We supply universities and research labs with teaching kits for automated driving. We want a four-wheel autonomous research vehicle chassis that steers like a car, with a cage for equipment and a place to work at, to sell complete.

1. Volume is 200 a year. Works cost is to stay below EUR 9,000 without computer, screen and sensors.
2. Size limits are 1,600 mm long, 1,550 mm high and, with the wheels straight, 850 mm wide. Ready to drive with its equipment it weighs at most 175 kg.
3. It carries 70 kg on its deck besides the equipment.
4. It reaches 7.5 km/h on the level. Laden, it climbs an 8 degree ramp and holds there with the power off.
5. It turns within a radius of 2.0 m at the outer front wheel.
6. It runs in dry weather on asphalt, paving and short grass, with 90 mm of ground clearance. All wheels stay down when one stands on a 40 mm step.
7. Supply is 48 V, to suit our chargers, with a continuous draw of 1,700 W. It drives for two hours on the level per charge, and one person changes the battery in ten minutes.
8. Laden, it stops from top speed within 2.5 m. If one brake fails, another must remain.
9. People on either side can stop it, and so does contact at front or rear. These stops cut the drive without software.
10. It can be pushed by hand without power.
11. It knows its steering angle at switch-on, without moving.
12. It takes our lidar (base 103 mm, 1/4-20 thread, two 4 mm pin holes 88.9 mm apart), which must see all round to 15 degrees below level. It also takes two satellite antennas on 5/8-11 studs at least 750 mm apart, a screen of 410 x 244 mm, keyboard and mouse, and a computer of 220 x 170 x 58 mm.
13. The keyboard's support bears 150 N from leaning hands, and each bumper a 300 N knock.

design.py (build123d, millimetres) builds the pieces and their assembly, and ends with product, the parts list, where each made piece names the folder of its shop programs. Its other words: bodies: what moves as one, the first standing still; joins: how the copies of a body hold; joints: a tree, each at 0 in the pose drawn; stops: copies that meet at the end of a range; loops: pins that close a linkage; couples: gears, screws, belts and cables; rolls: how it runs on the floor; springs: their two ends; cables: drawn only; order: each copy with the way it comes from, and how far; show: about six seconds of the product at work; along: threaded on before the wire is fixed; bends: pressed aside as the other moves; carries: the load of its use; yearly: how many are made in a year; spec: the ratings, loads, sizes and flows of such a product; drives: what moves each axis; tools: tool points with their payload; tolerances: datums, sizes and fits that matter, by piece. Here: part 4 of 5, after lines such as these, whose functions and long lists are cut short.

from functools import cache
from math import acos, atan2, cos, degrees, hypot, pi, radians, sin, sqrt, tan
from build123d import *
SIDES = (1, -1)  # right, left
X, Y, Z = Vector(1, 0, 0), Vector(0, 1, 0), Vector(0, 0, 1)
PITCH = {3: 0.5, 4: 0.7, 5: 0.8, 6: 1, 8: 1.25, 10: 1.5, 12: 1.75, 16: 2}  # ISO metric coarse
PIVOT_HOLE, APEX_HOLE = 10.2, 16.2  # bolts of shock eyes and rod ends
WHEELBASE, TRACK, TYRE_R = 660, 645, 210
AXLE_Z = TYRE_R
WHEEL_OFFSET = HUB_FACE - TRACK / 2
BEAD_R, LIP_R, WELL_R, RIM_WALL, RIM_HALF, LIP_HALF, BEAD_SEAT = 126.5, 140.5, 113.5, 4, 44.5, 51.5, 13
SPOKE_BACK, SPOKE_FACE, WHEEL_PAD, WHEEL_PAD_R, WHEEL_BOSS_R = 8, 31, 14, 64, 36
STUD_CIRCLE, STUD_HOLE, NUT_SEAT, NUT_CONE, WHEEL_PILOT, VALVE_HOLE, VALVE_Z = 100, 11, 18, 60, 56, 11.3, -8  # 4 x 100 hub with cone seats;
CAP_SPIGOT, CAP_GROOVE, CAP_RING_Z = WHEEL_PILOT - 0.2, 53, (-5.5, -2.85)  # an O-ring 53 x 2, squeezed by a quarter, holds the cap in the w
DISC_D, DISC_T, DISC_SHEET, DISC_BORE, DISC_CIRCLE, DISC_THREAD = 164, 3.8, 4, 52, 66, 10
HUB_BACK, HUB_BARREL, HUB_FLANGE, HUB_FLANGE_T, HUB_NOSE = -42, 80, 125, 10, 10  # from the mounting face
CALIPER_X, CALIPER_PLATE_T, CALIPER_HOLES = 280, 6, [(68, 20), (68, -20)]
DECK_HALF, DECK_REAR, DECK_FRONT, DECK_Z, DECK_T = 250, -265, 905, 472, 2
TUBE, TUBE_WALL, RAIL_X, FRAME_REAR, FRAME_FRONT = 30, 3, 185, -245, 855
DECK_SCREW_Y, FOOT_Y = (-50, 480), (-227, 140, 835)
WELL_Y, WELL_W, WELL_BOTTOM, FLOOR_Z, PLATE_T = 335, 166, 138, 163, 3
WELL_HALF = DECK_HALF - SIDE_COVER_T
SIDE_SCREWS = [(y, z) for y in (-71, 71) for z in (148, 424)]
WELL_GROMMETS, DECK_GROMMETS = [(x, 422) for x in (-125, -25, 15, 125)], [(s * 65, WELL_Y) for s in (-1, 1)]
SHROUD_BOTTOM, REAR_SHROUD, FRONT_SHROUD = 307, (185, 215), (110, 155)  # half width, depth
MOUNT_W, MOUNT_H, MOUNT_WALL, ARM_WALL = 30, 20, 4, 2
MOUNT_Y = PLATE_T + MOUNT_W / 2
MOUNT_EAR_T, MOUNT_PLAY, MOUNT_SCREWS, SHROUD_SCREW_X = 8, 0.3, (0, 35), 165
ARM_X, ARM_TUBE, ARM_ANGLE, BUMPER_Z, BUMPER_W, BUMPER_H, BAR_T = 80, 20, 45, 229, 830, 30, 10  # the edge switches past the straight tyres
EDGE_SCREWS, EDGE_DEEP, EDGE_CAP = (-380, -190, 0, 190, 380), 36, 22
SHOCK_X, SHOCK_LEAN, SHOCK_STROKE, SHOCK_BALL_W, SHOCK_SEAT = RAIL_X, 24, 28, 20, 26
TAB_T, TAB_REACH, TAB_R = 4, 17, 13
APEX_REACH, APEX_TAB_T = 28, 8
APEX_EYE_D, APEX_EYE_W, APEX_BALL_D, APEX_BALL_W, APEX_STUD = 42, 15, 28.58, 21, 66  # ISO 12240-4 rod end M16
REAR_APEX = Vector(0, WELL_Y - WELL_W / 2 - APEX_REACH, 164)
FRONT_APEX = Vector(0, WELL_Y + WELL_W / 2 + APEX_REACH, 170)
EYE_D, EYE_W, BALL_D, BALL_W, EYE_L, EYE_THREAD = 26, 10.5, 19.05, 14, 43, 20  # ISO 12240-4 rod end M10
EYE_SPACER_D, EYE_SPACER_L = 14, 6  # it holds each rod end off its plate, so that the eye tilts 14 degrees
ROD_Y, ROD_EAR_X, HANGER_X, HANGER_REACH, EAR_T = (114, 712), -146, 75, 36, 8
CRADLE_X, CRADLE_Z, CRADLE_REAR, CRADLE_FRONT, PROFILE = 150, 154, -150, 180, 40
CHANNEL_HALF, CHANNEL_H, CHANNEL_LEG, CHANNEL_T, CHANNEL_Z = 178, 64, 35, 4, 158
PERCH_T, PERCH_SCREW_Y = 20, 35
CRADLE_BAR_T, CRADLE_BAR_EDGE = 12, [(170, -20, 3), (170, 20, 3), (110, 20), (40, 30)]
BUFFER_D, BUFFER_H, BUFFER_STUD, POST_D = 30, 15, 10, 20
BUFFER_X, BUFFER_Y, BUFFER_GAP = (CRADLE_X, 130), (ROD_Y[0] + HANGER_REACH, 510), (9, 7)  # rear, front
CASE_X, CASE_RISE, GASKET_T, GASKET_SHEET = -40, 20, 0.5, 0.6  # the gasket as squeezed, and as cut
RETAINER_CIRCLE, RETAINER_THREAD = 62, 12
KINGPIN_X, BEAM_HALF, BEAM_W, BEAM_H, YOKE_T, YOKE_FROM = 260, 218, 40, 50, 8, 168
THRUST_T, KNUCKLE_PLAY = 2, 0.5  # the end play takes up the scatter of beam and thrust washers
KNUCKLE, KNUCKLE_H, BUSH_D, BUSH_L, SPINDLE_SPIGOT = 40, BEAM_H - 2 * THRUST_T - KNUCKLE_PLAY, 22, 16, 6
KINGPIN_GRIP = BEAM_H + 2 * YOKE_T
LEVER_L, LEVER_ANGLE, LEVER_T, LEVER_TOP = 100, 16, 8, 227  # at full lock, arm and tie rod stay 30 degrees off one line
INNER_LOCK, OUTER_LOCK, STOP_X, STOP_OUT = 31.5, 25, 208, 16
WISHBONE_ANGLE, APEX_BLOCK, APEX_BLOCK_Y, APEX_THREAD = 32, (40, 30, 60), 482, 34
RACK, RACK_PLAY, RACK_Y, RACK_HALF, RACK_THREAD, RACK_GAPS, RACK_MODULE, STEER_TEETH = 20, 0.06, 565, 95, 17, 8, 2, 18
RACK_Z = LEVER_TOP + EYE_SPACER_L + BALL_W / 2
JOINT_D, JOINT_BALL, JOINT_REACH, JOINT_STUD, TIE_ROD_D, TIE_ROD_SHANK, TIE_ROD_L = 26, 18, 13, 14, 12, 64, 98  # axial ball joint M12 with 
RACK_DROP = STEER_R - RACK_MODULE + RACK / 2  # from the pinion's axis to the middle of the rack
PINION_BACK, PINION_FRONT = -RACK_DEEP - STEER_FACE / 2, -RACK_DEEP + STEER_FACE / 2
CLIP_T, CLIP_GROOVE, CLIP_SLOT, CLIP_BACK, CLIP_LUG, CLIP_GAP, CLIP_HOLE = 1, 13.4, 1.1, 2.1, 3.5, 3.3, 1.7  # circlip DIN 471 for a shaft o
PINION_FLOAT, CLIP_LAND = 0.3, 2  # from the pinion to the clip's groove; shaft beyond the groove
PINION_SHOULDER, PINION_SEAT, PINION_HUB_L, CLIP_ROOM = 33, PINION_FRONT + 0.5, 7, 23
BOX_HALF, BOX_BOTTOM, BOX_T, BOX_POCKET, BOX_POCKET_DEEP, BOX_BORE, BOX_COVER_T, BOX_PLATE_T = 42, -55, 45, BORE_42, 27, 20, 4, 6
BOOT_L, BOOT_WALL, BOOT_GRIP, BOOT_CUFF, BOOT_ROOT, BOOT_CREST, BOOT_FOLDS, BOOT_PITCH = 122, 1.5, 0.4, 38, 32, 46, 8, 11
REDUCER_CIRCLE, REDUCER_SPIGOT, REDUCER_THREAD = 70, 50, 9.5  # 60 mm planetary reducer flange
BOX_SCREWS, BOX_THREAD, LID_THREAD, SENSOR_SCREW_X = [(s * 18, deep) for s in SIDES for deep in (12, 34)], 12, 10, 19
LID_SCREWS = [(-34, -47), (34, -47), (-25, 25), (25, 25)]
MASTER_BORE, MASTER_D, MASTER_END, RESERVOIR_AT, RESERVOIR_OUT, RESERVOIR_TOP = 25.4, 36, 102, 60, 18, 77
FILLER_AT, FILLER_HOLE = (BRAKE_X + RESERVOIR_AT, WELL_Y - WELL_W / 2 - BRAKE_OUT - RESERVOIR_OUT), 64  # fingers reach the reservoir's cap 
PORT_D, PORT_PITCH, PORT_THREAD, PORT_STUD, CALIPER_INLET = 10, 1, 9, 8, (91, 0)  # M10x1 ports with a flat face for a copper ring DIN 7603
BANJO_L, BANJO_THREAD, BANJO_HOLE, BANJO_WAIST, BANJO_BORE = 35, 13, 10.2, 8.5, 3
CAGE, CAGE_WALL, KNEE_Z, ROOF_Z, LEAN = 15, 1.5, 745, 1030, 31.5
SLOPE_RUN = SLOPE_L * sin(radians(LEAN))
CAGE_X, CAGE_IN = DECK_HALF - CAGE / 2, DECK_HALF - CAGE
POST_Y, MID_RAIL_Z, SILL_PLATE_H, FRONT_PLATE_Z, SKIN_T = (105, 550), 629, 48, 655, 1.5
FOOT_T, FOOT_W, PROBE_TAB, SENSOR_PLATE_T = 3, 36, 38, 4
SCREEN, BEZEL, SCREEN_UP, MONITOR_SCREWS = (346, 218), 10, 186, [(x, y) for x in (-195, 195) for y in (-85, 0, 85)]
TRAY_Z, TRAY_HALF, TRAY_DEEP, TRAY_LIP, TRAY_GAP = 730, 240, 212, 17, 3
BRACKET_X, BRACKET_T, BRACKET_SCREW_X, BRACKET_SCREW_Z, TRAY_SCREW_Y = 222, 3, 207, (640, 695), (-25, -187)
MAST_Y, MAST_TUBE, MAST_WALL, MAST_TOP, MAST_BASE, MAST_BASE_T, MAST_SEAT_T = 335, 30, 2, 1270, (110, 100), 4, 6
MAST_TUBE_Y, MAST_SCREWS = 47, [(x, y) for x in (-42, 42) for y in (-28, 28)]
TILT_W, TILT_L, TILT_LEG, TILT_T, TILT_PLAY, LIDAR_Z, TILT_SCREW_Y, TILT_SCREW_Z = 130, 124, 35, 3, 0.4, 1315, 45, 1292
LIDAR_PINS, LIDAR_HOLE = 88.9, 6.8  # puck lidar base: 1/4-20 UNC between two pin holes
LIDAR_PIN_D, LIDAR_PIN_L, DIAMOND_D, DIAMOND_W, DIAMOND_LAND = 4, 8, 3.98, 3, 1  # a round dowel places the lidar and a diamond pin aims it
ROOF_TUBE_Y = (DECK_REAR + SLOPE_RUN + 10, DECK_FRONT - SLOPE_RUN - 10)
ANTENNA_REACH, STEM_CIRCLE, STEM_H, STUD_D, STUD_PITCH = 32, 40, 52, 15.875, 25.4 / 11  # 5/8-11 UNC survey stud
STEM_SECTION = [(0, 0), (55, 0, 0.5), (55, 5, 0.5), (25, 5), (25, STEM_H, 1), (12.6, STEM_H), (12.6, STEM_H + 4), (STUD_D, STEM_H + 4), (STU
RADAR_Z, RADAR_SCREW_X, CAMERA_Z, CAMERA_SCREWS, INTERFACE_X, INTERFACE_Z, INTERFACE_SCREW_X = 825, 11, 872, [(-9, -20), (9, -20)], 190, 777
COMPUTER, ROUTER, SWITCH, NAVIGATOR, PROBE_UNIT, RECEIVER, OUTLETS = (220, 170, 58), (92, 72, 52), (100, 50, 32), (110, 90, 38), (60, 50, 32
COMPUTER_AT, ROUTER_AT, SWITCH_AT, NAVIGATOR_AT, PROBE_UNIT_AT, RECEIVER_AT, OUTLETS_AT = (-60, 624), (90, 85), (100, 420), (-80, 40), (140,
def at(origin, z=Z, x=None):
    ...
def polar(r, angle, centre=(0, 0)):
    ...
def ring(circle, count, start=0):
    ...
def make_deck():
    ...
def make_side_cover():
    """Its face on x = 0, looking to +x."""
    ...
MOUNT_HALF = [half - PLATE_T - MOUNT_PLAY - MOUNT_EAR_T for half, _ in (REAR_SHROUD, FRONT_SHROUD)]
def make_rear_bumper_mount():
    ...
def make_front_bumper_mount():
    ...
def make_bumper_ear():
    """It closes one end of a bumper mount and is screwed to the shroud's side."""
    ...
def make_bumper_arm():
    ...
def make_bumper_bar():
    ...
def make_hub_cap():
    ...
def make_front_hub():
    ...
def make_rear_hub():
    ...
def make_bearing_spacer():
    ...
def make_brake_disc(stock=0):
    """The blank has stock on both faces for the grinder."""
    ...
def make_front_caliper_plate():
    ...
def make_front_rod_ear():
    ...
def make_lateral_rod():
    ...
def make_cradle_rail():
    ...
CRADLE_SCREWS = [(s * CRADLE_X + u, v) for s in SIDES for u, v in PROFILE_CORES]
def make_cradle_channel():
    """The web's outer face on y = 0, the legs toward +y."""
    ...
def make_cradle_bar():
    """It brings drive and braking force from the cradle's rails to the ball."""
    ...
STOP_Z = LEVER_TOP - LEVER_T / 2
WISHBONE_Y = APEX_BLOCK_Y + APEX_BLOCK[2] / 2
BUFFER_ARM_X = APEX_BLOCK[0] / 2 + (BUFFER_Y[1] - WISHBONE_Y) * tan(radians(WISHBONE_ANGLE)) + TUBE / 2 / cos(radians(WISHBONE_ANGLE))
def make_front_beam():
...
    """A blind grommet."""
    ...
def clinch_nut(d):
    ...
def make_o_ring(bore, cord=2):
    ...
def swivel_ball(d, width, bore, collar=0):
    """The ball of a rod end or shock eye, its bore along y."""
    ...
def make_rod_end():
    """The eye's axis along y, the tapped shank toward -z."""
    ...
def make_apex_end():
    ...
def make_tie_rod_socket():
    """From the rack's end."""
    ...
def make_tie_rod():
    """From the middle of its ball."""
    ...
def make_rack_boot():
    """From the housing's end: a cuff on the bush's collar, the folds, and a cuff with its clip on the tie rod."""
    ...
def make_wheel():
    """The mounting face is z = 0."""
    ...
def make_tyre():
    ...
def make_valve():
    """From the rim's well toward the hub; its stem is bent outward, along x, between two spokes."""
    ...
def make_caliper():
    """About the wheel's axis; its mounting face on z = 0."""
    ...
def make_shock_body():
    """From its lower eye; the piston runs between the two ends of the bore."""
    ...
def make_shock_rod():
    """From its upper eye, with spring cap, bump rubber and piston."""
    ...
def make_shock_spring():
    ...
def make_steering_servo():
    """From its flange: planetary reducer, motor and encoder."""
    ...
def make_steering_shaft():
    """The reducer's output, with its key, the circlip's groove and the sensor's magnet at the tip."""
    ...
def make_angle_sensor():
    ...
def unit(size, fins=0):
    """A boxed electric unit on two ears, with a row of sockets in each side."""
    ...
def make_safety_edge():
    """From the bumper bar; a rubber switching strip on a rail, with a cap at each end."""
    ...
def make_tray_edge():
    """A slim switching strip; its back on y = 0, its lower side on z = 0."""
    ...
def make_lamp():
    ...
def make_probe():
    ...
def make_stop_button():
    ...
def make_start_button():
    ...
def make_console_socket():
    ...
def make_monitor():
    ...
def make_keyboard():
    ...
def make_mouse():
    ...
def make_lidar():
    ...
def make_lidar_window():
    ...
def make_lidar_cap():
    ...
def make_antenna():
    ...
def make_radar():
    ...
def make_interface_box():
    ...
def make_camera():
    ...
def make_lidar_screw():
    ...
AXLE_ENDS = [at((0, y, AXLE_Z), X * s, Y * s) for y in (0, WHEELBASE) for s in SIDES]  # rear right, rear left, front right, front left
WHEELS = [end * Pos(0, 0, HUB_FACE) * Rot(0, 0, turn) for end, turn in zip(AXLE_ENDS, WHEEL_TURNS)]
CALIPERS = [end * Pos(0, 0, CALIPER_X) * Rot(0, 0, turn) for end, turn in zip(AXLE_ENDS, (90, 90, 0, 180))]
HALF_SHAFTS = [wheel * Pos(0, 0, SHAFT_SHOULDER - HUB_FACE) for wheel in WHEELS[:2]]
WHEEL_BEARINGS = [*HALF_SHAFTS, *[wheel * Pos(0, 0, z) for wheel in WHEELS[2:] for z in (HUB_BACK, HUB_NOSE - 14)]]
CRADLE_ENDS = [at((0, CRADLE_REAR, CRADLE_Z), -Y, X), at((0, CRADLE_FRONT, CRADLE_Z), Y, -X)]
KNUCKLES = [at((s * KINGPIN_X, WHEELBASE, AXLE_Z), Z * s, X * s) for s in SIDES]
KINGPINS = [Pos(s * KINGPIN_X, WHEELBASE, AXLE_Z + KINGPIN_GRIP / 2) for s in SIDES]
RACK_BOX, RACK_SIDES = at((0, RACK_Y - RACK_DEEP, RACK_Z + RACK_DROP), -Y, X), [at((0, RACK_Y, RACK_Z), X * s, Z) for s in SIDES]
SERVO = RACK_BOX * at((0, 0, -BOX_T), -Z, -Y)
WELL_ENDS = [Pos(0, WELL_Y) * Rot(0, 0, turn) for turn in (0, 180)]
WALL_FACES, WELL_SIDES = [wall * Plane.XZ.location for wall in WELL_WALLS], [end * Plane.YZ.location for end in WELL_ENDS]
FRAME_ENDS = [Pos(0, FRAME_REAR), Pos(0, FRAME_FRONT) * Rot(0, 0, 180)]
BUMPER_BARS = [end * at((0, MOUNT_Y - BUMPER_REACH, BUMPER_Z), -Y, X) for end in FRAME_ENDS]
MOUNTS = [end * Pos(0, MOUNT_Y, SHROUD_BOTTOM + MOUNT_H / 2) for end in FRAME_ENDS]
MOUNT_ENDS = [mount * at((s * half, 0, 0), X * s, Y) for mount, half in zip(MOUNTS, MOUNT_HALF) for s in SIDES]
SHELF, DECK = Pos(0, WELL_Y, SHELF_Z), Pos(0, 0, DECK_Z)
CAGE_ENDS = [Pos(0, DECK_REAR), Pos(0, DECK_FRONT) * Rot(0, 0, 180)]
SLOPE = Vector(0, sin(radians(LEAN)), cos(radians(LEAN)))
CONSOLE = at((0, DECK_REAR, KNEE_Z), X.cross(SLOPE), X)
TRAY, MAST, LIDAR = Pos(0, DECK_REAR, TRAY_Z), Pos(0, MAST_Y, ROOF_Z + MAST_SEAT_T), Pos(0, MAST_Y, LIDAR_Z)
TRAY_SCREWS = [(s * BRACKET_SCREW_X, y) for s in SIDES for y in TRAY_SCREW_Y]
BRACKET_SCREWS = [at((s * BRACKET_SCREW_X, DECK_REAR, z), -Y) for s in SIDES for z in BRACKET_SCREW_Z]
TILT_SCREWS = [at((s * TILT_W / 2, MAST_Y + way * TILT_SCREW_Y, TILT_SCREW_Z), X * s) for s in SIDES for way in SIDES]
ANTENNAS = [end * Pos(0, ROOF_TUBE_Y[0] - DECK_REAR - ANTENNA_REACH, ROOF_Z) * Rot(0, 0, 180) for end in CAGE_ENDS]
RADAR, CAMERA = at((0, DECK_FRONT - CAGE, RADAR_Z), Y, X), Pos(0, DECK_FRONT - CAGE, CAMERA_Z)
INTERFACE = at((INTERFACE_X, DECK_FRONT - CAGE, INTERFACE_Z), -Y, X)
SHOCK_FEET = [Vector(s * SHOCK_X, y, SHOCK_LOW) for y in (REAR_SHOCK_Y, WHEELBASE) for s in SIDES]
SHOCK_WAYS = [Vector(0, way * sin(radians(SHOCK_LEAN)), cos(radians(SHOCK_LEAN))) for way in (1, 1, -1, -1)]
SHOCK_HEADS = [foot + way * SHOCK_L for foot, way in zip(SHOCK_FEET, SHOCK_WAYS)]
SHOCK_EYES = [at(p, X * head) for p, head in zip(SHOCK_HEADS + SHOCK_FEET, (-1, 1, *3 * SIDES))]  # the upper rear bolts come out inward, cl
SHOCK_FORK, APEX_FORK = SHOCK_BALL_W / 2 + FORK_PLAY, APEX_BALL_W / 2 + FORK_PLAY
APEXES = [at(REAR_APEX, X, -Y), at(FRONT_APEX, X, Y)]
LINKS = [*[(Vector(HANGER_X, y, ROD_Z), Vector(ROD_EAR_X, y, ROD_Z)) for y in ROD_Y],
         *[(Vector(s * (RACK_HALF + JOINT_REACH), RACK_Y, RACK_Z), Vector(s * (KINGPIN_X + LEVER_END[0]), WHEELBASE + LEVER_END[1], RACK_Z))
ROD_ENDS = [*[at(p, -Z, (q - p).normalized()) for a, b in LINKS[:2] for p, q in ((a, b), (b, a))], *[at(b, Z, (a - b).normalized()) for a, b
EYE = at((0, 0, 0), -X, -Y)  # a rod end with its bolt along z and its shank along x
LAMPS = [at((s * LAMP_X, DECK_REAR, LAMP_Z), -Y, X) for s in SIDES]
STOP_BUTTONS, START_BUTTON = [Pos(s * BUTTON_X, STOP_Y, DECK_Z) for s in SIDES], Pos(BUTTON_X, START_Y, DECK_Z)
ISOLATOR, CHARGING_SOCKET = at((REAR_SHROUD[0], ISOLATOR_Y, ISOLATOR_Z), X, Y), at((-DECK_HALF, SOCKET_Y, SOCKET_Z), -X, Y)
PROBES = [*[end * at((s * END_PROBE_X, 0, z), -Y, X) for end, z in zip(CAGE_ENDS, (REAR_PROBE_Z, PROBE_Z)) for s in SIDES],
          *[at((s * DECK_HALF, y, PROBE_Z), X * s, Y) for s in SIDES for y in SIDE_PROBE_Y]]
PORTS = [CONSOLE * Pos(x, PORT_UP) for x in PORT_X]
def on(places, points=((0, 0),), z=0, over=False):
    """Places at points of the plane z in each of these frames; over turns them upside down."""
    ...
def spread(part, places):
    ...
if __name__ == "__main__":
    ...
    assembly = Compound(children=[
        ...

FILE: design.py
        *spread(button_screw(6, 16), on(CALIPERS[:2], ring(RETAINER_CIRCLE, 4, 45))),  # Retainer screw
        *spread(make_cradle_rail(), [at((s * CRADLE_X, CRADLE_REAR + CHANNEL_T, CRADLE_Z), Z, Y) for s in SIDES]),  # Cradle rail
        Pos(0, CRADLE_REAR, CHANNEL_Z) * make_cradle_channel(),  # Cradle channel-1
        *spread(button_screw(5, 16), on(CRADLE_ENDS[0], CRADLE_SCREWS)),  # Channel screw
        CRADLE_ENDS[1] * Pos(0, 0, -CRADLE_BAR_T) * make_cradle_bar(),  # Cradle bar-1
        *spread(socket_screw(5, 25), on(CRADLE_ENDS[1], CRADLE_SCREWS)),  # Cradle bar screw
        *spread(socket_screw(8, 50), on(Pos(), [(s * CRADLE_X, way * PERCH_SCREW_Y) for s in SIDES for way in SIDES], CRADLE_Z - PROFILE / 2, over=True)),  # Perch screw

        Pos(-BEAM_HALF, WHEELBASE, AXLE_Z) * make_front_beam(),  # Front beam-1
        *spread(make_yoke_plate(), [at((s * YOKE_FROM, WHEELBASE, AXLE_Z + z), Z, Y * -s) for s in SIDES for z in (BEAM_H / 2, -BEAM_H / 2 - YOKE_T)]),  # Yoke plate
        *spread(make_wishbone_arm(), [at((s * APEX_BLOCK[0] / 2, WISHBONE_Y, FRONT_APEX.Z), Z * s, Vector(*polar(1, 90 - s * WISHBONE_ANGLE))) for s in SIDES]),  # Wishbone arm
        *spread(make_buffer_arm(), [at((s * BUFFER_ARM_X, BUFFER_Y[1], FRONT_APEX.Z), Z * s, X * s) for s in SIDES]),  # Buffer arm
        at((0, APEX_BLOCK_Y, FRONT_APEX.Z), -Y, X) * make_apex_block(),  # Apex block-1
        Pos(ROD_EAR_X, WHEELBASE + BEAM_W / 2, AXLE_Z - EAR_T / 2) * make_front_rod_ear(),  # Front rod ear-1
        Pos(0, WHEELBASE - BEAM_W / 2, RACK_Z + RACK_DROP + BOX_BOTTOM - BOX_PLATE_T) * make_rack_plate(),  # Rack plate-1
        *spread(hex_bolt(6, 20), [at((s * STOP_X, WHEELBASE - BEAM_W / 2 - STOP_OUT + 4, STOP_Z), -Y, X) for s in SIDES]),  # Stop bolt
        *spread(nut(6, 5.2), [at((s * STOP_X, WHEELBASE - BEAM_W / 2, STOP_Z), -Y, X) for s in SIDES]),  # Stop nut
        *spread(make_knuckle_block(), KNUCKLES),  # Knuckle block
        *spread(make_spindle(), on(AXLE_ENDS[2:], z=CALIPER_X)),  # Spindle
        *spread(make_steering_arm(), [knuckle * Pos(0, 0, s * (STOP_Z - AXLE_Z) - LEVER_T / 2) for knuckle, s in zip(KNUCKLES, SIDES)]),  # Steering arm
        *spread(make_front_caliper_plate(), on(CALIPERS[2:], z=-CALIPER_PLATE_T)),  # Front caliper plate
        *spread(sleeve(16, BUSH_D, BUSH_L), [knuckle * Pos(0, 0, z) for knuckle in KNUCKLES for z in (KNUCKLE_H / 2 - BUSH_L, -KNUCKLE_H / 2)]),  # Kingpin bush
        *spread(sleeve(16.2, 30, THRUST_T), [knuckle * Pos(0, 0, z) for knuckle in KNUCKLES for z in (BEAM_H / 2 - THRUST_T, -BEAM_H / 2)]),  # Thrust washer
        *spread(make_kingpin(), KINGPINS),  # Kingpin
        *spread(sleeve(*WASHER[12]), on(KINGPINS, z=-KINGPIN_GRIP, over=True)),  # Kingpin washer
        *spread(lock_nut(12), on(KINGPINS, z=-KINGPIN_GRIP - WASHER[12][2], over=True)),  # Kingpin nut
        RACK_BOX * make_rack_housing(),  # Rack housing-1
        *spread(make_rack_bush(), on(RACK_SIDES, z=BOX_HALF)),  # Rack bush
        RACK_SIDES[0] * make_rack(),  # Rack-1
        *spread(make_tie_rod_socket(), on(RACK_SIDES, z=RACK_HALF)),  # Tie rod socket
        *spread(make_rack_boot(), on(RACK_SIDES, z=BOX_HALF)),  # Rack boot
        *spread(sleeve(BOOT_CUFF - BOOT_GRIP, BOOT_CUFF + 1, 7), on(RACK_SIDES, z=BOX_HALF + 1.5)),  # Boot clip
        RACK_BOX * Rot(0, 0, -90) * make_steering_pinion(),  # Steering pinion-1
        RACK_BOX * Pos(0, 0, PINION_FRONT + PINION_FLOAT + (CLIP_SLOT - CLIP_T) / 2) * make_circlip(),  # Pinion circlip-1
        RACK_BOX * Pos(0, 0, PINION_SEAT) * inner_ring(6806),  # Inner ring 6806-1
        RACK_BOX * Pos(0, 0, PINION_SEAT) * outer_ring(6806),  # Outer ring 6806-1
        SERVO * make_steering_servo(),  # Steering servo-1
        SERVO * make_steering_shaft(),  # Steering shaft-1
        *spread(socket_screw(5, 16), on(SERVO, ring(REDUCER_CIRCLE, 4, 45), 8)),  # Servo screw
        RACK_BOX * make_rack_cover(),  # Rack cover-1
        *spread(socket_screw(4, 12), on(RACK_BOX, LID_SCREWS, BOX_COVER_T)),  # Rack cover screw
        RACK_BOX * Pos(0, 0, BOX_COVER_T) * make_angle_sensor(),  # Angle sensor-1
        *spread(socket_screw(3, 6), on(RACK_BOX, [(s * SENSOR_SCREW_X, 0) for s in SIDES], BOX_COVER_T + 3)),  # Sensor screw
        *spread(socket_screw(6, 16), [RACK_BOX * at((x, BOX_BOTTOM - BOX_PLATE_T, -deep), -Y) for x, deep in BOX_SCREWS]),  # Housing screw

        *spread(make_rod_end(), [end * EYE for end in ROD_ENDS]),  # Rod end
        *spread(swivel_ball(BALL_D, BALL_W, 10), [end * EYE for end in ROD_ENDS]),  # Rod end ball
        *spread(nut(10, 5), [end * Plane.YZ.offset(EYE_L).location for end in ROD_ENDS]),  # Jam nut
        *spread(socket_screw(10, 45), on(ROD_ENDS, z=BALL_W / 2)),  # Rod end bolt
        *spread(lock_nut(10), on(ROD_ENDS, z=-BALL_W / 2 - EYE_SPACER_L - EAR_T, over=True)),  # Rod end nut
        *spread(sleeve(PIVOT_HOLE, EYE_SPACER_D, EYE_SPACER_L), on(ROD_ENDS, z=-BALL_W / 2, over=True)),  # Rod end spacer
        *spread(make_lateral_rod(), [at((a + b) / 2, X) for a, b in LINKS[:2]]),  # Lateral rod
        *spread(make_tie_rod(), [at(a, b - a) for a, b in LINKS[2:]]),  # Tie rod
        *spread(make_apex_end(), [apex * EYE for apex in APEXES]),  # Apex end
        *spread(swivel_ball(APEX_BALL_D, APEX_BALL_W, 16), [apex * EYE for apex in APEXES]),  # Apex ball
        *spread(nut(16, 8), [at((0, y, z), Y * way) for y, z, way in ((CRADLE_FRONT, REAR_APEX.Z, 1), (CRADLE_FRONT - CRADLE_BAR_T, REAR_APEX.Z, -1), (APEX_BLOCK_Y, FRONT_APEX.Z, -1))]),  # Apex jam nut
        *spread(hex_bolt(16, 60), on(APEXES, z=APEX_FORK + APEX_TAB_T)),  # Apex bolt
        *spread(lock_nut(16), on(APEXES, z=-APEX_FORK - APEX_TAB_T, over=True)),  # Apex nut
        *spread(make_shock_body(), [at(p, way, X) for p, way in zip(SHOCK_FEET, SHOCK_WAYS)]),  # Shock body
        *spread(make_shock_rod(), [at(p, way, X) for p, way in zip(SHOCK_HEADS, SHOCK_WAYS)]),  # Shock rod
        *spread(make_shock_spring(), [at(p + way * SHOCK_SEAT, way, X) for p, way in zip(SHOCK_FEET, SHOCK_WAYS)]),  # Shock spring
        *spread(swivel_ball(18, SHOCK_BALL_W, 10, 13), [eye * EYE for eye in SHOCK_EYES]),  # Shock ball
        *spread(socket_screw(10, 45), on(SHOCK_EYES, z=SHOCK_FORK + TAB_T)),  # Shock bolt
        *spread(lock_nut(10), on(SHOCK_EYES, z=-SHOCK_FORK - TAB_T, over=True)),  # Shock nut

        *spread(inner_ring(6204), WHEEL_BEARINGS),  # Inner ring 6204
        *spread(outer_ring(6204), WHEEL_BEARINGS),  # Outer ring 6204
        *spread(make_bearing_spacer(), on(HALF_SHAFTS, z=14) + on(WHEELS[2:], z=HUB_BACK + 14)),  # Bearing spacer
        *spread(make_rear_hub(), WHEELS[:2]),  # Rear hub
        *spread(make_front_hub(), WHEELS[2:]),  # Front hub
        *spread(sleeve(*WASHER[16]), on(WHEELS, z=HUB_NOSE)),  # Hub washer
        *spread(lock_nut(16), on(WHEELS, z=HUB_NOSE + WASHER[16][2])),  # Hub nut
        *spread(socket_screw(10, 35), on(WHEELS, ring(STUD_CIRCLE, 4), -HUB_FLANGE_T, over=True)),  # Wheel stud
        *spread(make_brake_disc(), on(WHEELS, z=HUB_BACK - DISC_T)),  # Brake disc
        *spread(button_screw(6, 12), on(WHEELS, ring(DISC_CIRCLE, 4, 45), HUB_BACK - DISC_T, over=True)),  # Disc screw
        *spread(make_caliper(), CALIPERS),  # Caliper
        *spread(socket_screw(8, 16), on(CALIPERS, CALIPER_HOLES, -CALIPER_PLATE_T, over=True)),  # Caliper screw
        *spread(make_wheel(), WHEELS),  # Wheel
        *spread(make_tyre(), on(WHEELS, z=-WHEEL_OFFSET)),  # Tyre
        *spread(make_valve(), [wheel * at((0, WELL_R, VALVE_Z), -Y, Z) for wheel in WHEELS]),  # Valve
        *spread(make_wheel_nut(), on(WHEELS, ring(STUD_CIRCLE, 4), WHEEL_PAD)),  # Wheel nut
        *spread(make_hub_cap(), on(WHEELS, z=SPOKE_FACE)),  # Hub cap
        *spread(make_o_ring(CAP_GROOVE), on(WHEELS, z=SPOKE_FACE + sum(CAP_RING_Z) / 2)),  # Cap O-ring

        MOUNTS[0] * Pos(-MOUNT_HALF[0], 0) * make_rear_bumper_mount(),  # Rear bumper mount-1
        MOUNTS[1] * Pos(-MOUNT_HALF[1], 0) * make_front_bumper_mount(),  # Front bumper mount-1
        *spread(make_bumper_ear(), MOUNT_ENDS),  # Bumper ear
        *spread(make_bumper_arm(), [end * at((s * ARM_X, MOUNT_Y, SHROUD_BOTTOM), -X, Vector(0, *polar(1, 180 + ARM_ANGLE))) for end in FRAME_ENDS for s in SIDES]),  # Bumper arm
        *spread(make_bumper_bar(), BUMPER_BARS),  # Bumper bar
        *spread(make_safety_edge(), on(BUMPER_BARS, z=BAR_T)),  # Safety edge
        *spread(button_screw(5, 16), on(BUMPER_BARS, [(x, 0) for x in EDGE_SCREWS], over=True)),  # Edge screw
        *spread(button_screw(8, 12), on(MOUNT_ENDS, [(y, 0) for y in MOUNT_SCREWS], MOUNT_EAR_T + MOUNT_PLAY + PLATE_T)),  # Bumper screw
        *spread(button_screw(6, 10), [at((s * SHROUD_SCREW_X, FRAME_REAR, SHROUD_BOTTOM + MOUNT_H / 2), -Y) for s in SIDES]),  # Shroud screw
        DECK * make_deck(),  # Deck-1
        *spread(button_screw(6, 16), on(DECK, [(s * RAIL_X, y) for s in SIDES for y in DECK_SCREW_Y])),  # Deck screw
        *spread(grommet(30, 24, DECK_T, 35), on(DECK, DECK_GROMMETS)),  # Deck grommet
        DECK * Pos(*FILLER_AT) * make_filler_plug(),  # Filler plug-1
        *spread(make_side_cover(), [end * Pos(DECK_HALF, 0) for end in WELL_ENDS]),  # Side cover
        *spread(button_screw(5, 8), on(WELL_SIDES, SIDE_SCREWS, DECK_HALF)),  # Side cover screw
        *spread(clinch_nut(5), on(WELL_SIDES, SIDE_SCREWS, WELL_HALF - PLATE_T, over=True)),  # Side cover nut
        *spread(make_lamp(), LAMPS),  # Tail lamp
        *spread(make_stop_button(), STOP_BUTTONS),  # Stop button
        START_BUTTON * make_start_button(),  # Start button-1
        *spread(nut(22, 3), on(ISOLATOR, z=-PLATE_T, over=True) + on([CHARGING_SOCKET, *LAMPS, *STOP_BUTTONS, START_BUTTON], z=-DECK_T, over=True) + on(PROBES + PORTS, z=-SKIN_T, over=True)),  # Panel nut
        DECK * Pos(*COMPUTER_AT) * unit(COMPUTER, 20),  # Computer-1
        DECK * Pos(*ROUTER_AT) * unit(ROUTER),  # Router-1
        DECK * Pos(*SWITCH_AT) * unit(SWITCH),  # Network switch-1
        DECK * Pos(*NAVIGATOR_AT) * unit(NAVIGATOR),  # Navigation unit-1
        DECK * Pos(*PROBE_UNIT_AT) * unit(PROBE_UNIT),  # Probe unit-1
        DECK * Pos(*RECEIVER_AT) * unit(RECEIVER),  # Radio receiver-1
        DECK * Pos(*OUTLETS_AT) * unit(OUTLETS),  # Outlet box-1

        *spread(make_corner_post(), [end * at((s * CAGE_X, CAGE / 2, DECK_Z), -X, Z) for end in CAGE_ENDS for s in SIDES]),  # Corner post

        *spread(make_slope_tube(), [end * at((s * CAGE_X, CAGE / 2, KNEE_Z - KNEE_CUT), -X, SLOPE) for end in CAGE_ENDS for s in SIDES]),  # Slope tube
        *spread(make_roof_rail(), [at((s * CAGE_X, DECK_REAR + SLOPE_RUN + ROOF_CUT, ROOF_Z - CAGE / 2), -X, Y) for s in SIDES]),  # Roof rail
        *spread(make_long_post(), [at((s * CAGE_X, POST_Y[0] + CAGE / 2, DECK_Z), X, Z) for s in SIDES]),  # Long post
        *spread(make_short_post(), [at((s * CAGE_X, POST_Y[1] + CAGE / 2, DECK_Z + CAGE), X, Z) for s in SIDES]),  # Short post
        *spread(make_sill(), [at((s * CAGE_X, POST_Y[0] + CAGE, DECK_Z + CAGE / 2), Z, Y) for s in SIDES]),  # Sill
        *spread(make_mid_rail(), [at((s * CAGE_X, DECK_REAR + CAGE, MID_RAIL_Z), Z, Y) for s in SIDES]),  # Mid rail
        *spread(make_cage_cross_tube(), [end * Pos(-CAGE_IN, y, z) for end, low in zip(CAGE_ENDS, (SILL_PLATE_H, 0)) for y, z in
                                         ((CAGE / 2, DECK_Z + low + CAGE / 2), (CAGE / 2, KNEE_Z - CAGE / 2), (ROOF_TUBE_Y[0] - DECK_REAR, ROOF_Z - CAGE / 2))]),  # Cage cross tube
        *spread(make_cage_cross_tube(), [Pos(-CAGE_IN, MAST_Y + way * MAST_TUBE_Y, ROOF_Z - CAGE / 2) for way in SIDES]),  # Cage cross tube
        Pos(0, MAST_Y, ROOF_Z) * make_mast_seat(),  # Mast seat-1
        *spread(make_corner_foot(), [at((s * CAGE_IN, FOOT_Y[0], DECK_Z + FOOT_T * (s < 0)), Z * s, Y) for s in SIDES]),  # Corner foot
        *spread(make_cage_foot(), [at((s * CAGE_IN, y, DECK_Z), Z, Y * s) for s in SIDES for y in FOOT_Y[1:]]),  # Cage foot
        *spread(button_screw(6, 20), on(DECK, [(s * RAIL_X, y) for s in SIDES for y in FOOT_Y], FOOT_T)),  # Cage screw
        at((0, DECK_REAR + SKIN_T, DECK_Z), -Y, X) * make_sill_plate(),  # Sill plate-1
        Pos(0, DECK_FRONT, DECK_Z + CAGE) * make_front_plate(),  # Front plate-1
        CONSOLE * make_console(),  # Console-1
        *spread(make_probe_tab(), [at((s * DECK_HALF - SKIN_T * (s > 0), y, DECK_Z + CAGE), X, way) for s in SIDES for y, way in ((POST_Y[0] + CAGE, Y), (POST_Y[1], Z))]),  # Probe tab
        *spread(make_tray_tab(), [at((s * CAGE_IN, DECK_REAR + FOOT_T * (s > 0), KNEE_Z - CAGE), Y * -s, X * -s) for s in SIDES]),  # Tray tab
        CAMERA * make_radar_bracket(),  # Radar bracket-1
        INTERFACE * make_interface_tab(),  # Interface tab-1
        *spread(make_antenna_plate(), ANTENNAS),  # Antenna plate
        *spread(make_probe(), PROBES),  # Ultrasonic probe
        *spread(make_console_socket(), PORTS),  # Console socket
        CONSOLE * Pos(0, SCREEN_UP, -SKIN_T) * make_monitor(),  # Monitor-1
        *spread(button_screw(4, 8), on(CONSOLE * Pos(0, SCREEN_UP), MONITOR_SCREWS)),  # Monitor screw
        TRAY * Pos(BRACKET_X, 0, -SKIN_T) * make_right_tray_bracket(),  # Right tray bracket-1
        TRAY * Pos(-BRACKET_X, 0, -SKIN_T) * make_left_tray_bracket(),  # Left tray bracket-1
        *spread(button_screw(5, 10), on(BRACKET_SCREWS, z=BRACKET_T)),  # Bracket screw
        *spread(clinch_nut(5), on(BRACKET_SCREWS, z=-FOOT_T, over=True)),  # Bracket nut
        TRAY * make_tray(),  # Tray-1
        TRAY * Pos(0, -TRAY_GAP - TRAY_DEEP, -TRAY_LIP) * make_tray_edge(),  # Tray edge-1
        *spread(socket_screw(4, 12), on(TRAY, TRAY_SCREWS)),  # Tray screw
        *spread(lock_nut(4), on(TRAY, TRAY_SCREWS, -SKIN_T - BRACKET_T, over=True)),  # Tray nut
        TRAY * Pos(-45, -90) * make_keyboard(),  # Keyboard-1
        TRAY * Pos(160, -112) * make_mouse(),  # Mouse-1
        RADAR * make_radar(),  # Radar-1
        *spread(socket_screw(5, 12), on(RADAR, [(s * RADAR_SCREW_X, 0) for s in SIDES], -SENSOR_PLATE_T, over=True)),  # Radar screw
        CAMERA * Pos(0, CAMERA_SCREWS[0][1]) * make_camera(),  # Camera-1
        *spread(socket_screw(3, 10), on(CAMERA, CAMERA_SCREWS, -SENSOR_PLATE_T, over=True)),  # Camera screw
        INTERFACE * Pos(0, 0, FOOT_T) * make_interface_box(),  # Interface box-1
        *spread(button_screw(4, 10), on(INTERFACE, [(s * INTERFACE_SCREW_X, 0) for s in SIDES], over=True)),  # Interface screw
        *spread(make_antenna_stem(), on(ANTENNAS, z=SENSOR_PLATE_T)),  # Antenna stem
        *spread(socket_screw(4, 10), on(ANTENNAS, ring(STEM_CIRCLE, 3, 90), SENSOR_PLATE_T + STEM_SECTION[2][1])),  # Stem screw
        *spread(make_antenna(), on(ANTENNAS, z=SENSOR_PLATE_T + STEM_H)),  # Antenna
        MAST * make_mast_base(),  # Mast base-1
        MAST * at((0, 0, MAST_BASE_T), X, Z) * make_mast(),  # Mast-1
        *spread(make_mast_gusset(), [MAST * Rot(0, 0, 90 * k) * at((MAST_TUBE / 2, TILT_T / 2, MAST_BASE_T), -Y, X) for k in range(4)]),  # Mast gusset
        Pos(0, MAST_Y, MAST_TOP) * make_mast_head(),  # Mast head-1
        *spread(socket_screw(5, 10), on(MAST, MAST_SCREWS, MAST_BASE_T)),  # Mast screw
        LIDAR * make_lidar_bracket(),  # Lidar bracket-1
        *spread(button_screw(5, 10), TILT_SCREWS),  # Tilt screw
        *spread(clinch_nut(5), on(TILT_SCREWS, z=-2 * TILT_T - TILT_PLAY, over=True)),  # Tilt nut
        LIDAR * Pos(0, LIDAR_PINS / 2, -TILT_T) * pin(LIDAR_PIN_D, LIDAR_PIN_L),  # Lidar dowel-1
        LIDAR * Pos(0, -LIDAR_PINS / 2, -TILT_T) * make_diamond_pin(),  # Diamond pin-1
        LIDAR * make_lidar(),  # Lidar-1
        LIDAR * Pos(0, 0, 19) * make_lidar_window(),  # Lidar window-1
        LIDAR * Pos(0, 0, 59) * make_lidar_cap(),  # Lidar cap-1
        *spread(make_lidar_screw(), on(LIDAR, z=-TILT_T, over=True)),  # Lidar screw
    ])


# ---------------------------------------------------------------- the product


def copies(text):
    """'Rack, Tyre #1 2, Hub nut #1:4' gives Rack-1, Tyre-1, Tyre-2, Hub nut-1 ... Hub nut-4."""
    out = []
    for item in text.split(", "):
        name, numbers = item.split(" #") if " #" in item else (item, "1")
        for span in numbers.split():
            first, last = span.split(":") if ":" in span else (span, span)
            out += [f"{name}-{k}" for k in range(int(first), int(last) + 1)]
    return out


def made(material, finish, names):
    return {name: {"folder": name.lower().replace(" ", "_"), "material": material, "finish": finish} for name in names.split(", ")}


def standard(size, names, **more):
    return {name: {"bought": size, **more} for name in names.split(", ")}


def sold(name, material, finish, grams, threads=()):
    return {"bought": name, "material": material, "finish": finish, "grams": grams, **({"threads": list(threads)} if threads else {})}


def thread(d, start, end, male=False, pitch=None):
    return {"male": male, "d": d, "pitch": pitch or PITCH[d], "from": list(start), "to": list(end)}


def tapped(d, points, z0, z1):
    return [thread(d, (*p, z0), (*p, z1)) for p in points]


def barrel(length):
    return [thread(22, (0, 0, 0), (0, 0, -length), True, 1.5)]


def joined(kind, *pairs):
    """Each copy on the left of a pair is joined to each on its right."""
    return [[a, b, kind] for left, right in pairs for a in copies(left) for b in copies(right)]


def put(text, way=Z, travel=60, **more):
    return {"put": [text] if text.startswith("@") else copies(text), "from": list(way), "travel": travel, **more}


def group(name, *steps):
    return {"group": name, "steps": list(steps)}


def hinge(name, parent, child, place, axis, **more):
    return {"name": name, "type": "hinge", "on": parent, "moves": child, "at": list(place), "axis": list(axis), **more}


def four(k):
    """The numbers of the k-th set of four screws."""
    return f"#{4 * k - 3}:{4 * k}"


S235, S355, DC01, C45, CRMO, ALUMINIUM = "mild steel S235", "structural steel S355", "steel DC01", "steel C45", "alloy steel 42CrMo4", "aluminium 6061-T6"
BLACK, GREY = "#1d1e20 paint", "#cdd0d6 paint"
MOTOR = "brushless motor 48 V 1.2 kW 2500 rpm 4.6 N m, Hall sensors, 2500-line encoder, 8 N m spring brake 24 V 20 W with hand release"
SERVO_UNIT = "servo gear motor 48 V 200 W, planetary gearbox 50:1, 28 N m, 60 rpm, encoder"
SHOCK = "coil-over shock absorber 206 x 56 stroke, spring 30 N/mm, free length 134, with helper spring, spherical eyes 10"
ACTUATOR, MASTER = "electric linear servo actuator 24 V 60 W, 800 N, 15 mm stroke, with driver and encoder, CAN", "brake master cylinder 25.4 mm with reservoir"
ROD_END, APEX_END = "female rod end M10, right-hand, bore 10, 14 kN", "heavy-duty rod end M16, male, right-hand, bore 16, tempered 42CrMo4, 55 kN"
LIDAR_UNIT, TIE_ROD = "16-line lidar 12 V 8 W", "inner tie rod with axial ball joint, stud M12, rod M10, 20 kN"
# Bearings outside the gear case's oil are sealed and greased for life
WHEEL_BEARING, PINION_BEARING = "sealed ball bearing 6204-2RS, 20 x 47 x 14", "sealed ball bearing 6806-2RS, 30 x 42 x 7"
WHEEL = "cast alloy wheel MT 3.50 x 10, tubeless, 4 x 100 with cone seats, with angled snap-in valve PVR70"

PIECES = {
    **made(S235, BLACK, "Frame rail, Frame cross tube, Rear well wall, Front well wall, Well floor, Well gusset, Valance, Rear shroud, Front shroud, Rod hanger, Hanger foot, Hanger brace, Rear buffer post, Front buffer post, Shock tab, Perch, Axle tab, Rear rod ear, "
                        "Front rod ear, Cradle channel, Rear caliper plate, Front beam, Yoke plate, Apex block, Rack plate, Rear bumper mount, Front bumper mount, Bumper ear, Bumper arm"),
    **made(S355, BLACK, "Apex tab, Wishbone arm, Buffer arm, Cradle bar, Axle flange, Right axle tube, Left axle tube, Bearing housing, Knuckle block, Spindle, Steering arm, Front caliper plate, Bumper bar"),
    **made(S355, GREY, "Deck"),
    **made(S235, GREY, "Corner post, Slope tube, Roof rail, Long post, Short post, Sill, Mid rail, Cage cross tube, Mast seat, Corner foot, Cage foot, Tray tab, Radar bracket, Interface tab, Antenna plate"),
    **made(DC01, GREY, "Side cover, Sill plate, Front plate, Console, Probe tab, Tray"),
    **made(DC01, "zinc steel", "Shelf, Battery clamp"),
    **made("stainless steel 304", "stainless steel", "Right tray bracket, Left tray bracket"),
    **made("stainless steel 420", "stainless steel", "Brake disc"),
    **made(CRMO, "steel", "Final gear, Countershaft, Counter gear, Input shaft, Right half shaft, Left half shaft, Steering pinion, Cross pin"),
    **made(C45, "steel", "Differential cup, Kingpin, Rack, Bearing spacer, Gear spacer"),
    **made(C45, "blackened steel", "Rear hub, Front hub, Lateral rod"),
    **made("phosphor bronze", "bronze", "Rack bush"),
    **made("aluminium A356", BLACK, "Right case half, Left case half"),
    **made("rubber NBR", "black rubber", "Case gasket"),
    **made(ALUMINIUM, "#2a2b2e anodised aluminium", "Ribbed cover, Rack housing, Rack cover"),
    **made(ALUMINIUM, "aluminium", "Hub cap, Antenna stem"),
    **made("aluminium 6063-T6", "aluminium", "Cradle rail"),
    **made("aluminium 6063-T6", GREY, "Mast"),
    **made("aluminium 5052-H32", GREY, "Mast base, Mast gusset, Mast head, Lidar bracket"),
    **made("FR4", "green", "Controller board"),
    **made(ALUMINIUM, "#2a2b2e anodised aluminium", "Junction block"),

    # Screws that have no lock nut go in with medium threadlocker, the wheel studs with the strong kind
    **standard("ISO4762 M3x6", "Board screw, Sensor screw"), **standard("ISO4762 M3x10", "Camera screw"), **standard("ISO4762 M4x10", "Stem screw"), **standard("ISO4762 M4x12", "Rack cover screw"),
    **standard("ISO4762 M5x10", "Mast screw"), **standard("ISO4762 M5x12", "Radar screw, Brake unit screw"), **standard("ISO4762 M5x16", "Controller screw, Servo screw"), **standard("ISO4762 M5x25", "Cradle bar screw"),
    **standard("ISO4762 M6x10", "Clamp screw"), **standard("ISO4762 M6x16", "Housing screw"), **standard("ISO4762 M6x20", "Motor screw"), **standard("ISO4762 M6x25", "Case screw, Cup screw"),
    **standard("ISO4762 M8x16", "Caliper screw"), **standard("ISO4762 M8x25", "Flange screw"), **standard("ISO4762 M8x50", "Perch screw"),
    **standard("ISO4762 M10x35", "Wheel stud"), **standard("ISO4762 M10x45", "Shock bolt, Rod end bolt"),
    **standard("ISO7380 M4x8", "Unit screw"), **standard("ISO7380 M4x10", "Interface screw"),
    **standard("ISO7380 M5x8", "Shelf screw"), **standard("ISO7380 M5x10", "Bracket screw, Tilt screw"), **standard("ISO7380 M5x16", "Edge screw"),
    **standard("ISO7380 M6x12", "Disc screw"), **standard("ISO7380 M6x16", "Retainer screw, Deck screw"), **standard("ISO7380 M6x20", "Cage screw"), **standard("ISO7380 M8x12", "Bumper screw"),
    **standard("ISO4017 M6x20", "Stop bolt"), **standard("ISO4017 M16x60", "Apex bolt"),
    **standard("ISO4762 M4x12", "Tray screw", finish="zinc steel"), **standard("ISO7380 M4x8", "Monitor screw", finish="zinc steel"), **standard("ISO7380 M5x8", "Side cover screw", finish="zinc steel"),
    **standard("ISO7380 M5x16", "Channel screw", finish="zinc steel"), **standard("ISO7380 M6x10", "Shroud screw", finish="zinc steel"),
    **standard("CLINCH M4", "Unit nut"), **standard("CLINCH M5", "Shelf nut, Side cover nut, Brake unit nut, Bracket nut, Tilt nut"), **standard("CLINCH M6", "Clamp nut"), **standard("STANDOFF M3x10", "Standoff"),
    **standard("ISO4032 M6", "Stop nut"), **standard("ISO4035 M10", "Jam nut"), **standard("ISO4035 M16", "Apex jam nut"),
    **standard("ORING 38x2", "Flange O-ring"), **standard("ORING 53x2", "Cap O-ring"),
    **standard("ISO10511 M4", "Tray nut"), **standard("ISO7040 M10", "Shock nut, Rod end nut"), **standard("ISO7040 M12", "Kingpin nut"), **standard("ISO7040 M16", "Apex nut, Hub nut"),
    **standard("ISO7089 M12", "Kingpin washer"), **standard("ISO7089 M16", "Hub washer"),
    **standard("ISO2338 4x8", "Lidar dowel"), **standard("ISO2338 4x28", "Lock pin"), **standard("ISO2338 6x20", "Case dowel"),
    **{name: {"bought": f"BEARING {size}"} for size in (6005, 6202) for name in (f"Inner ring {size}", f"Outer ring {size}")},
    "Inner ring 6204": sold(WHEEL_BEARING, "bearing steel", "steel", 36), "Outer ring 6204": sold(WHEEL_BEARING, "bearing steel", "steel", 70),
    "Inner ring 6806": sold(PINION_BEARING, "bearing steel", "steel", 10), "Outer ring 6806": sold(PINION_BEARING, "bearing steel", "steel", 15),
    "Gear key": sold("parallel key DIN6885 A 6 x 6 x 14, steel C45", C45, "steel", 4),
    "Hub key": sold("parallel key DIN6885 A 6 x 6 x 32, steel C45", C45, "steel", 9),
    "Pinion circlip": sold("shaft circlip DIN 471 14 x 1, groove 13.4 x 1.1", "spring steel", "blackened spring steel", 0.65),
    "Diamond pin": sold("diamond locating pin 4 x 8, press-in shank m6, stainless", "stainless steel 420", "stainless steel", 0.6),
    "Input seal": sold("rotary shaft seal 25 x 40 x 7, type A, nbr", "rubber", "black rubber", 12),
    "Shaft seal": sold("rotary shaft seal 17 x 30 x 7, type A, nbr", "rubber", "black rubber", 7),
    "Kingpin bush": sold("sintered bronze bush 16 x 22 x 16", "sintered bronze", "bronze", 19),
    "Thrust washer": sold("bronze thrust washer 16 x 30 x 2", "phosphor bronze", "bronze", 9),
    "Gear washer": sold("bronze thrust washer 24 x 38 x 1", "phosphor bronze", "bronze", 6),
    "Spider washer": sold("bronze thrust washer 12 x 24 x 1", "phosphor bronze", "bronze", 3),
    "Rod end spacer": sold("hardened spacer for rod ends 10 x 14 x 6", "steel", "zinc steel", 3.4),
    "Well grommet": sold("rubber grommet for a 20 mm hole, 20 x 15, 3 mm panel", "rubber", "black rubber", 2),
    "Hose grommet": sold("rubber grommet for a 12 mm hole, 12 x 6, 3 mm panel", "rubber", "black rubber", 1),
    "Deck grommet": sold("rubber grommet for a 30 mm hole, 30 x 24, 2 mm panel", "rubber", "black rubber", 4),
    "Filler plug": sold("rubber grommet, blind, for a 64 mm hole, 64 x 56, 2 mm panel", "rubber", "black rubber", 13),
    "Buffer": sold("rubber bump stop 30 x 15, 70 Shore A, stud M8 x 10", "rubber", "black rubber", 24, [thread(8, (0, 0, 0), (0, 0, -BUFFER_STUD), True)]),
    "Battery pad": sold("self-adhesive EPDM foam pad 70 x 20 x 6", "foam", "black rubber", 1),
    **{name: sold("flat sealing ring DIN 7603 10 x 14 x 1, copper, for M10", "copper, annealed", "copper", 0.6) for name in ("Plug ring", "Sealing ring")},
    "Rivet nut": sold("blind rivet nut M6, countersunk head, sheet 1.5-4, steel", "zinc steel", "zinc steel", 3.4, [thread(6, (0, 0, -7.5), (0, 0, -14))]),
    "Oil plug": sold("screw plug DIN908 M10x1, steel, hexagon socket 5", S235, "zinc steel", 7, [thread(10, (0, 0, 0), (0, 0, -8), True, 1)]),
    "Breather": sold("gear case breather M10x1", "brass", "brass", 12, [thread(10, (0, 0, 0), (0, 0, -8), True, 1)]),
    "Panel nut": sold("thin panel nut M22x1.5, hexagon 27, 3 thick, brass", "brass", "brass", 6, [thread(22, (0, 0, 0), (0, 0, 3), pitch=1.5)]),
    "Lidar screw": sold("socket cap screw 1/4-20 UNC x 3/8", "steel", "zinc steel", 5, [thread(6.35, (0, 0, 0), (0, 0, -9.5), True, 1.27)]),
    "Rod end": sold(ROD_END, "zinc steel", "zinc steel", 55, [thread(10, (0, 0, -EYE_L), (0, 0, EYE_THREAD - EYE_L))]),
    "Rod end ball": sold(ROD_END, "bearing steel", "chrome", 17),
    "Tie rod socket": sold(TIE_ROD, "steel", "blackened steel", 65, [thread(12, (0, 0, 0), (0, 0, -JOINT_STUD), True)]),
    "Tie rod": sold(TIE_ROD, "steel", "blackened steel", 90, [thread(10, (0, 0, TIE_ROD_SHANK), (0, 0, TIE_ROD_L), True)]),
    "Rack boot": sold("steering rack boot 34 x 12 x 122, NBR, with a stainless clip for its small cuff", "rubber NBR", "black rubber", 29),
    "Boot clip": sold("stepless ear clip 38 mm, 7 wide, stainless", "stainless steel 304", "stainless steel", 5),
    "Apex end": sold(APEX_END, "zinc steel", "zinc steel", 132, [thread(16, (0, 0, -APEX_STUD), (0, 0, 40 - APEX_STUD), True)]),
    "Apex ball": sold(APEX_END, "bearing steel", "chrome", 53),
    "Side gear": sold("differential side gear with ground hub, straight bevel, module 3, 16 teeth", "case-hardening steel 16MnCr5", "steel", 100),
    "Spider gear": sold("differential pinion with flat back, straight bevel, module 3, 10 teeth", "case-hardening steel 16MnCr5", "steel", 27),
    "Shock body": sold(SHOCK, "steel", "black paint", 290), "Shock rod": sold(SHOCK, "steel", "blackened steel", 150),
    "Shock spring": sold(SHOCK, "spring steel", "#b81d24 paint", 260), "Shock ball": sold(SHOCK, "bearing steel", "chrome", 13),
    "Tyre": sold("tubeless scooter tyre 120/70-10", "rubber", "#3a3937 rubber", 2600),
    "Wheel": {**sold(WHEEL, "aluminium", "aluminium", 2400), "inside": BLACK}, "Valve": sold(WHEEL, "rubber", "black rubber", 12),
    "Wheel nut": sold("closed wheel nut M10, 60 degree cone, hexagon 17", "steel", "chrome", 24, [thread(10, (0, 0, NUT_TIP), (0, 0, 14))]),
    "Caliper": sold("floating hydraulic disc brake caliper, 25 mm piston, M10x1 inlet, with pads and bleed screw", "aluminium", "black paint", 330,
                    [*tapped(8, CALIPER_HOLES, 0, 12), thread(PORT_D, (*CALIPER_INLET, 0), (*CALIPER_INLET, PORT_THREAD), pitch=PORT_PITCH)]),
    "Drive motor": sold(MOTOR, "aluminium", "black paint", 3900), "Drive rotor": sold(MOTOR, "steel", "steel", 1150),
    "Steering servo": sold(SERVO_UNIT, "aluminium", "black paint", 1900), "Steering shaft": sold(SERVO_UNIT, "steel", "steel", 140),
    "Angle sensor": sold("absolute magnetic angle sensor 5 V, 12 bit", "PA6", "black plastic", 20),
    "Brake actuator": sold(ACTUATOR, "aluminium", "aluminium", 820), "Brake rod": sold(ACTUATOR, "steel", "chrome", 140, [thread(8, (0, 0, -5), (0, 0, 7), True)]),
    "Master cylinder": sold(MASTER, "aluminium", "black paint", 340, [thread(10, (0, 0, MASTER_END), (0, 0, MASTER_END - 11), pitch=1)]),
    "Master piston": sold(MASTER, "steel", "steel", 190, [thread(8, (0, 0, -5), (0, 0, 9))]),
    "Pressure sensor": sold("brake pressure sensor 0 to 25 bar, 5 V, M10x1", "stainless steel 304", "stainless steel", 45, [thread(10, (0, 0, 0), (0, 0, -8), True, 1)]),
    "Banjo bolt": sold("banjo bolt M10x1 x 35, steel 8.8, hexagon 14", "steel", "zinc steel", 26, [thread(PORT_D, (0, 0, BANJO_THREAD - BANJO_L), (0, 0, -BANJO_L), True, PORT_PITCH)]),
    "Hose fitting": sold("straight compression fitting M10x1 for 5 mm brake hose, with insert, olive and union nut, 100 bar", "steel", "zinc steel", 22,
                         [thread(PORT_D, (0, 0, 0), (0, 0, -PORT_STUD), True, PORT_PITCH)]),
    "Battery": sold("lithium iron phosphate battery 48 V 20 Ah, 60 A, 100 A for 30 s, with protection board, thermistor, 100 A fuse, fused charge port, CAN and handle", "ABS", "#22304a plastic", 11000),
    "Drive controller": sold("brushless motor controller 48 V 60 A, CAN, 24 V enable input", "aluminium", "aluminium", 750),
    "Steering driver": sold("servo driver 48 V 15 A, CAN", "aluminium", "black paint", 320),
    "Converter 12 V": sold("DC-DC converter 48 V to 12 V 15 A", "aluminium", "aluminium", 300), "Converter 24 V": sold("DC-DC converter 48 V to 24 V 15 A", "aluminium", "aluminium", 300),
    "Contactor": sold("DC contactor 48 V 100 A, coil 24 V 3 W", "PA6", "black plastic", 190), "Fuse block": sold("fuse block 58 V, five ways: 80 A, 15 A, 10 A, 5 A and 3 A", "PA6", "black plastic", 80),
    "Outlet box": sold("fused distribution box, seven outlets 12 V 5 A and one 24 V 7.5 A", "PA6", "black plastic", 110),
    "Isolator": sold("battery isolator switch 48 V 100 A", "zinc", "zinc steel", 130, barrel(24)),
    "Charging socket": sold("charging socket 58 V 10 A with cap", "zinc", "zinc steel", 45, barrel(20)),
    "Stop button": sold("mushroom stop button 22 mm, latching, 2 NC, 24 V 3 A", "PA6", "red plastic", 45, barrel(14)),
    "Start button": sold("metal push button 22 mm, 2 NO, 24 V 3 A", "stainless steel 304", "stainless steel", 30, barrel(14)),
    "Tail lamp": sold("round LED tail lamp 24 V 2 W", "PC", "#c23a4a plastic", 35, barrel(14)),
    "Safety edge": sold("safety edge switch 830 mm, 1 NC, 24 V 2 A, on aluminium rail", "rubber EPDM", "#3b3c40 rubber", 700, tapped(5, [(x, 0) for x in EDGE_SCREWS], 0, 9)),
    "Tray edge": sold("slim safety edge switch 470 mm, 14 x 20, 1 NC, 24 V 2 A, self-adhesive", "rubber EPDM", "#3b3c40 rubber", 130),
    "Computer": sold("fanless vehicle computer 24 V 120 W, CAN", "aluminium", "black paint", 3200), "Router": sold("mobile router 12 V 6 W", "steel", "black paint", 380),
    "Network switch": sold("network switch 12 V 4 W", "steel", "white paint", 220), "Navigation unit": sold("two-antenna satellite receiver with inertial unit 12 V 5 W", "aluminium", "black paint", 480),
    "Probe unit": sold("ultrasonic controller 12 V 2 W, eight channels, CAN", "ABS", "black plastic", 90), "Radio receiver": sold("radio control receiver 5 V, S.BUS", "ABS", "black plastic", 20),
    "Ultrasonic probe": sold("ultrasonic probe 12 V 40 kHz", "ABS", "#44464b plastic", 18, barrel(20)),
    "Console socket": sold("USB-A panel socket 5 V", "PA6", "black plastic", 16, barrel(22)),
    "Monitor": sold("open-frame monitor 16 inch, 12 V 15 W", "steel", "#3c4140 plastic", 2400, tapped(4, MONITOR_SCREWS, 0, -9)),
    "Keyboard": sold("compact USB keyboard 5 V", "ABS", "black plastic", 420), "Mouse": sold("USB mouse 5 V", "ABS", "black plastic", 85),
    "Radar": sold("77 GHz radar 12 V 7 W, CAN", "PBT-GF30", "black plastic", 340, tapped(5, [(s * RADAR_SCREW_X, 0) for s in SIDES], 0, 10)),
    "Camera": sold("USB camera 5 V 2 W with 6 mm lens", "aluminium", "black paint", 80, tapped(3, [(x, 0) for x, _ in CAMERA_SCREWS], 0, 10)),
    "Interface box": sold("lidar interface box 12 V, Ethernet", "ABS", "black plastic", 130, tapped(4, [(s * INTERFACE_SCREW_X, 0) for s in SIDES], 0, 10)),
    "Antenna": sold("satellite survey antenna 5 V, 5/8-11 thread", "ASA", "#efe6d2 plastic", 380, [thread(STUD_D, (0, 0, 0), (0, 0, 18), pitch=STUD_PITCH)]),
    "Lidar": sold(LIDAR_UNIT, "aluminium", "aluminium", 330, [thread(6.35, (0, 0, 0), (0, 0, 9), pitch=1.27)]),
    "Lidar window": sold(LIDAR_UNIT, "PC", "#14285a plastic", 380), "Lidar cap": sold(LIDAR_UNIT, "aluminium", "aluminium", 120),
}

CORNERS = ("rear right", "rear left", "front right", "front left")
RODS = ("rear lateral rod", "front lateral rod", "right tie rod", "left tie rod")


def wheel_parts(k):
    return f"Wheel #{k}, Tyre #{k}, Valve #{k}, Hub cap #{k}, Cap O-ring #{k}, Brake disc #{k}, Wheel stud {four(k)}, Wheel nut {four(k)}, Disc screw {four(k)}"


def eye_parts(k):
    return f"Rod end ball #{k}, Rod end spacer #{k}, Rod end bolt #{k}, Rod end nut #{k}"


BODIES = {
    "frame": copies("Frame rail #1 2"),
    "rear axle": copies("Right case half, Left case half, Case gasket, Case screw #1:8, Case dowel #1 2, Oil plug #1 2, Breather, Plug ring #1:3, Outer ring 6005 #1:3, Outer ring 6202 #1:3, Input seal, Drive motor, Motor screw #1:4, "
                        "Axle flange #1 2, Shaft seal #1 2, Flange O-ring #1 2, Flange screw #1:8, Right axle tube, Left axle tube, Bearing housing #1 2, Perch #1 2, Axle tab #1:4, Rear rod ear, Outer ring 6204 #1 2, "
                        "Rear caliper plate #1 2, Retainer screw #1:8, Caliper #1 2, Caliper screw #1:4, Cradle rail #1 2, Cradle channel, Channel screw #1:8, Cradle bar, Cradle bar screw #1:8, Perch screw #1:4, "
                        f"Hose fitting #5 6, Sealing ring #5 6, Apex end #1, Apex jam nut #1 2, Shock ball #5 6, Shock bolt #5 6, Shock nut #5 6, {eye_parts(2)}"),
    "differential": copies("Final gear, Differential cup, Cup screw #1:6, Cross pin, Lock pin, Gear washer #1 2, Spider washer #1 2, Inner ring 6005 #1 2"),
    "first spider": copies("Spider gear #1"), "second spider": copies("Spider gear #2"),
    "countershaft": copies("Countershaft, Gear key, Counter gear, Gear spacer, Inner ring 6202 #1 2"),
    "input shaft": copies("Input shaft, Inner ring 6005 #3, Inner ring 6202 #3"), "rotor": copies("Drive rotor"),
    **{f"{CORNERS[k - 1]} wheel": copies(f"{side} half shaft, Side gear #{k}, Hub key #{k}, Inner ring 6204 #{k}, Bearing spacer #{k}, Rear hub #{k}, Hub washer #{k}, Hub nut #{k}, {wheel_parts(k)}")
       for k, side in ((1, "Right"), (2, "Left"))},
    "front axle": copies("Front beam, Yoke plate #1:4, Wishbone arm #1 2, Buffer arm #1 2, Apex block, Front rod ear, Rack plate, Shock tab #9:12, Stop bolt #1 2, Stop nut #1 2, Kingpin #1 2, Kingpin washer #1 2, Kingpin nut #1 2, "
                         "Thrust washer #1:4, Rack housing, Rack bush #1 2, Rack boot #1 2, Boot clip #1 2, Steering servo, Servo screw #1:4, Outer ring 6806, Rack cover, Rack cover screw #1:4, Angle sensor, Sensor screw #1 2, Housing screw #1:4, "
                         f"Apex end #2, Apex jam nut #3, Shock ball #7 8, Shock bolt #7 8, Shock nut #7 8, {eye_parts(4)}"),
    "rack": copies("Rack, Tie rod socket #1 2"),
    "steering pinion": copies("Steering pinion, Inner ring 6806, Steering shaft, Pinion circlip"),
    **{f"{side} knuckle": copies(f"Knuckle block #{k}, Spindle #{k}, Steering arm #{k}, Front caliper plate #{k}, Kingpin bush #{2 * k - 1} {2 * k}, Inner ring 6204 #{2 * k + 1} {2 * k + 2}, Bearing spacer #{k + 2}, "
                                 f"Hub washer #{k + 2}, Hub nut #{k + 2}, Caliper #{k + 2}, Caliper screw #{2 * k + 3} {2 * k + 4}, Hose fitting #{k + 6}, Sealing ring #{k + 6}, {eye_parts(k + 4)}")
       for k, side in ((1, "right"), (2, "left"))},
    **{f"{CORNERS[k + 1]} wheel": copies(f"Front hub #{k}, Outer ring 6204 #{2 * k + 1} {2 * k + 2}, {wheel_parts(k + 2)}") for k in (1, 2)},
    **{rod: copies(f"Lateral rod #{k}, Rod end #{2 * k - 1} {2 * k}, Jam nut #{2 * k - 1} {2 * k}") for k, rod in enumerate(RODS[:2], 1)},
    **{rod: copies(f"Tie rod #{k}, Rod end #{k + 4}, Jam nut #{k + 4}") for k, rod in enumerate(RODS[2:], 1)},
    **{f"{corner} shock rod": copies(f"Shock rod #{k}") for k, corner in enumerate(CORNERS, 1)},
    **{f"{corner} shock body": copies(f"Shock body #{k}") for k, corner in enumerate(CORNERS, 1)},
    "brake piston": copies("Brake rod, Master piston"),
}

AXLE_TRAVEL, AXLE_ROLL = 25, 5
CROSS_PIN_WAY = Vector(0, *polar(1, 180 - CASE_RISE))
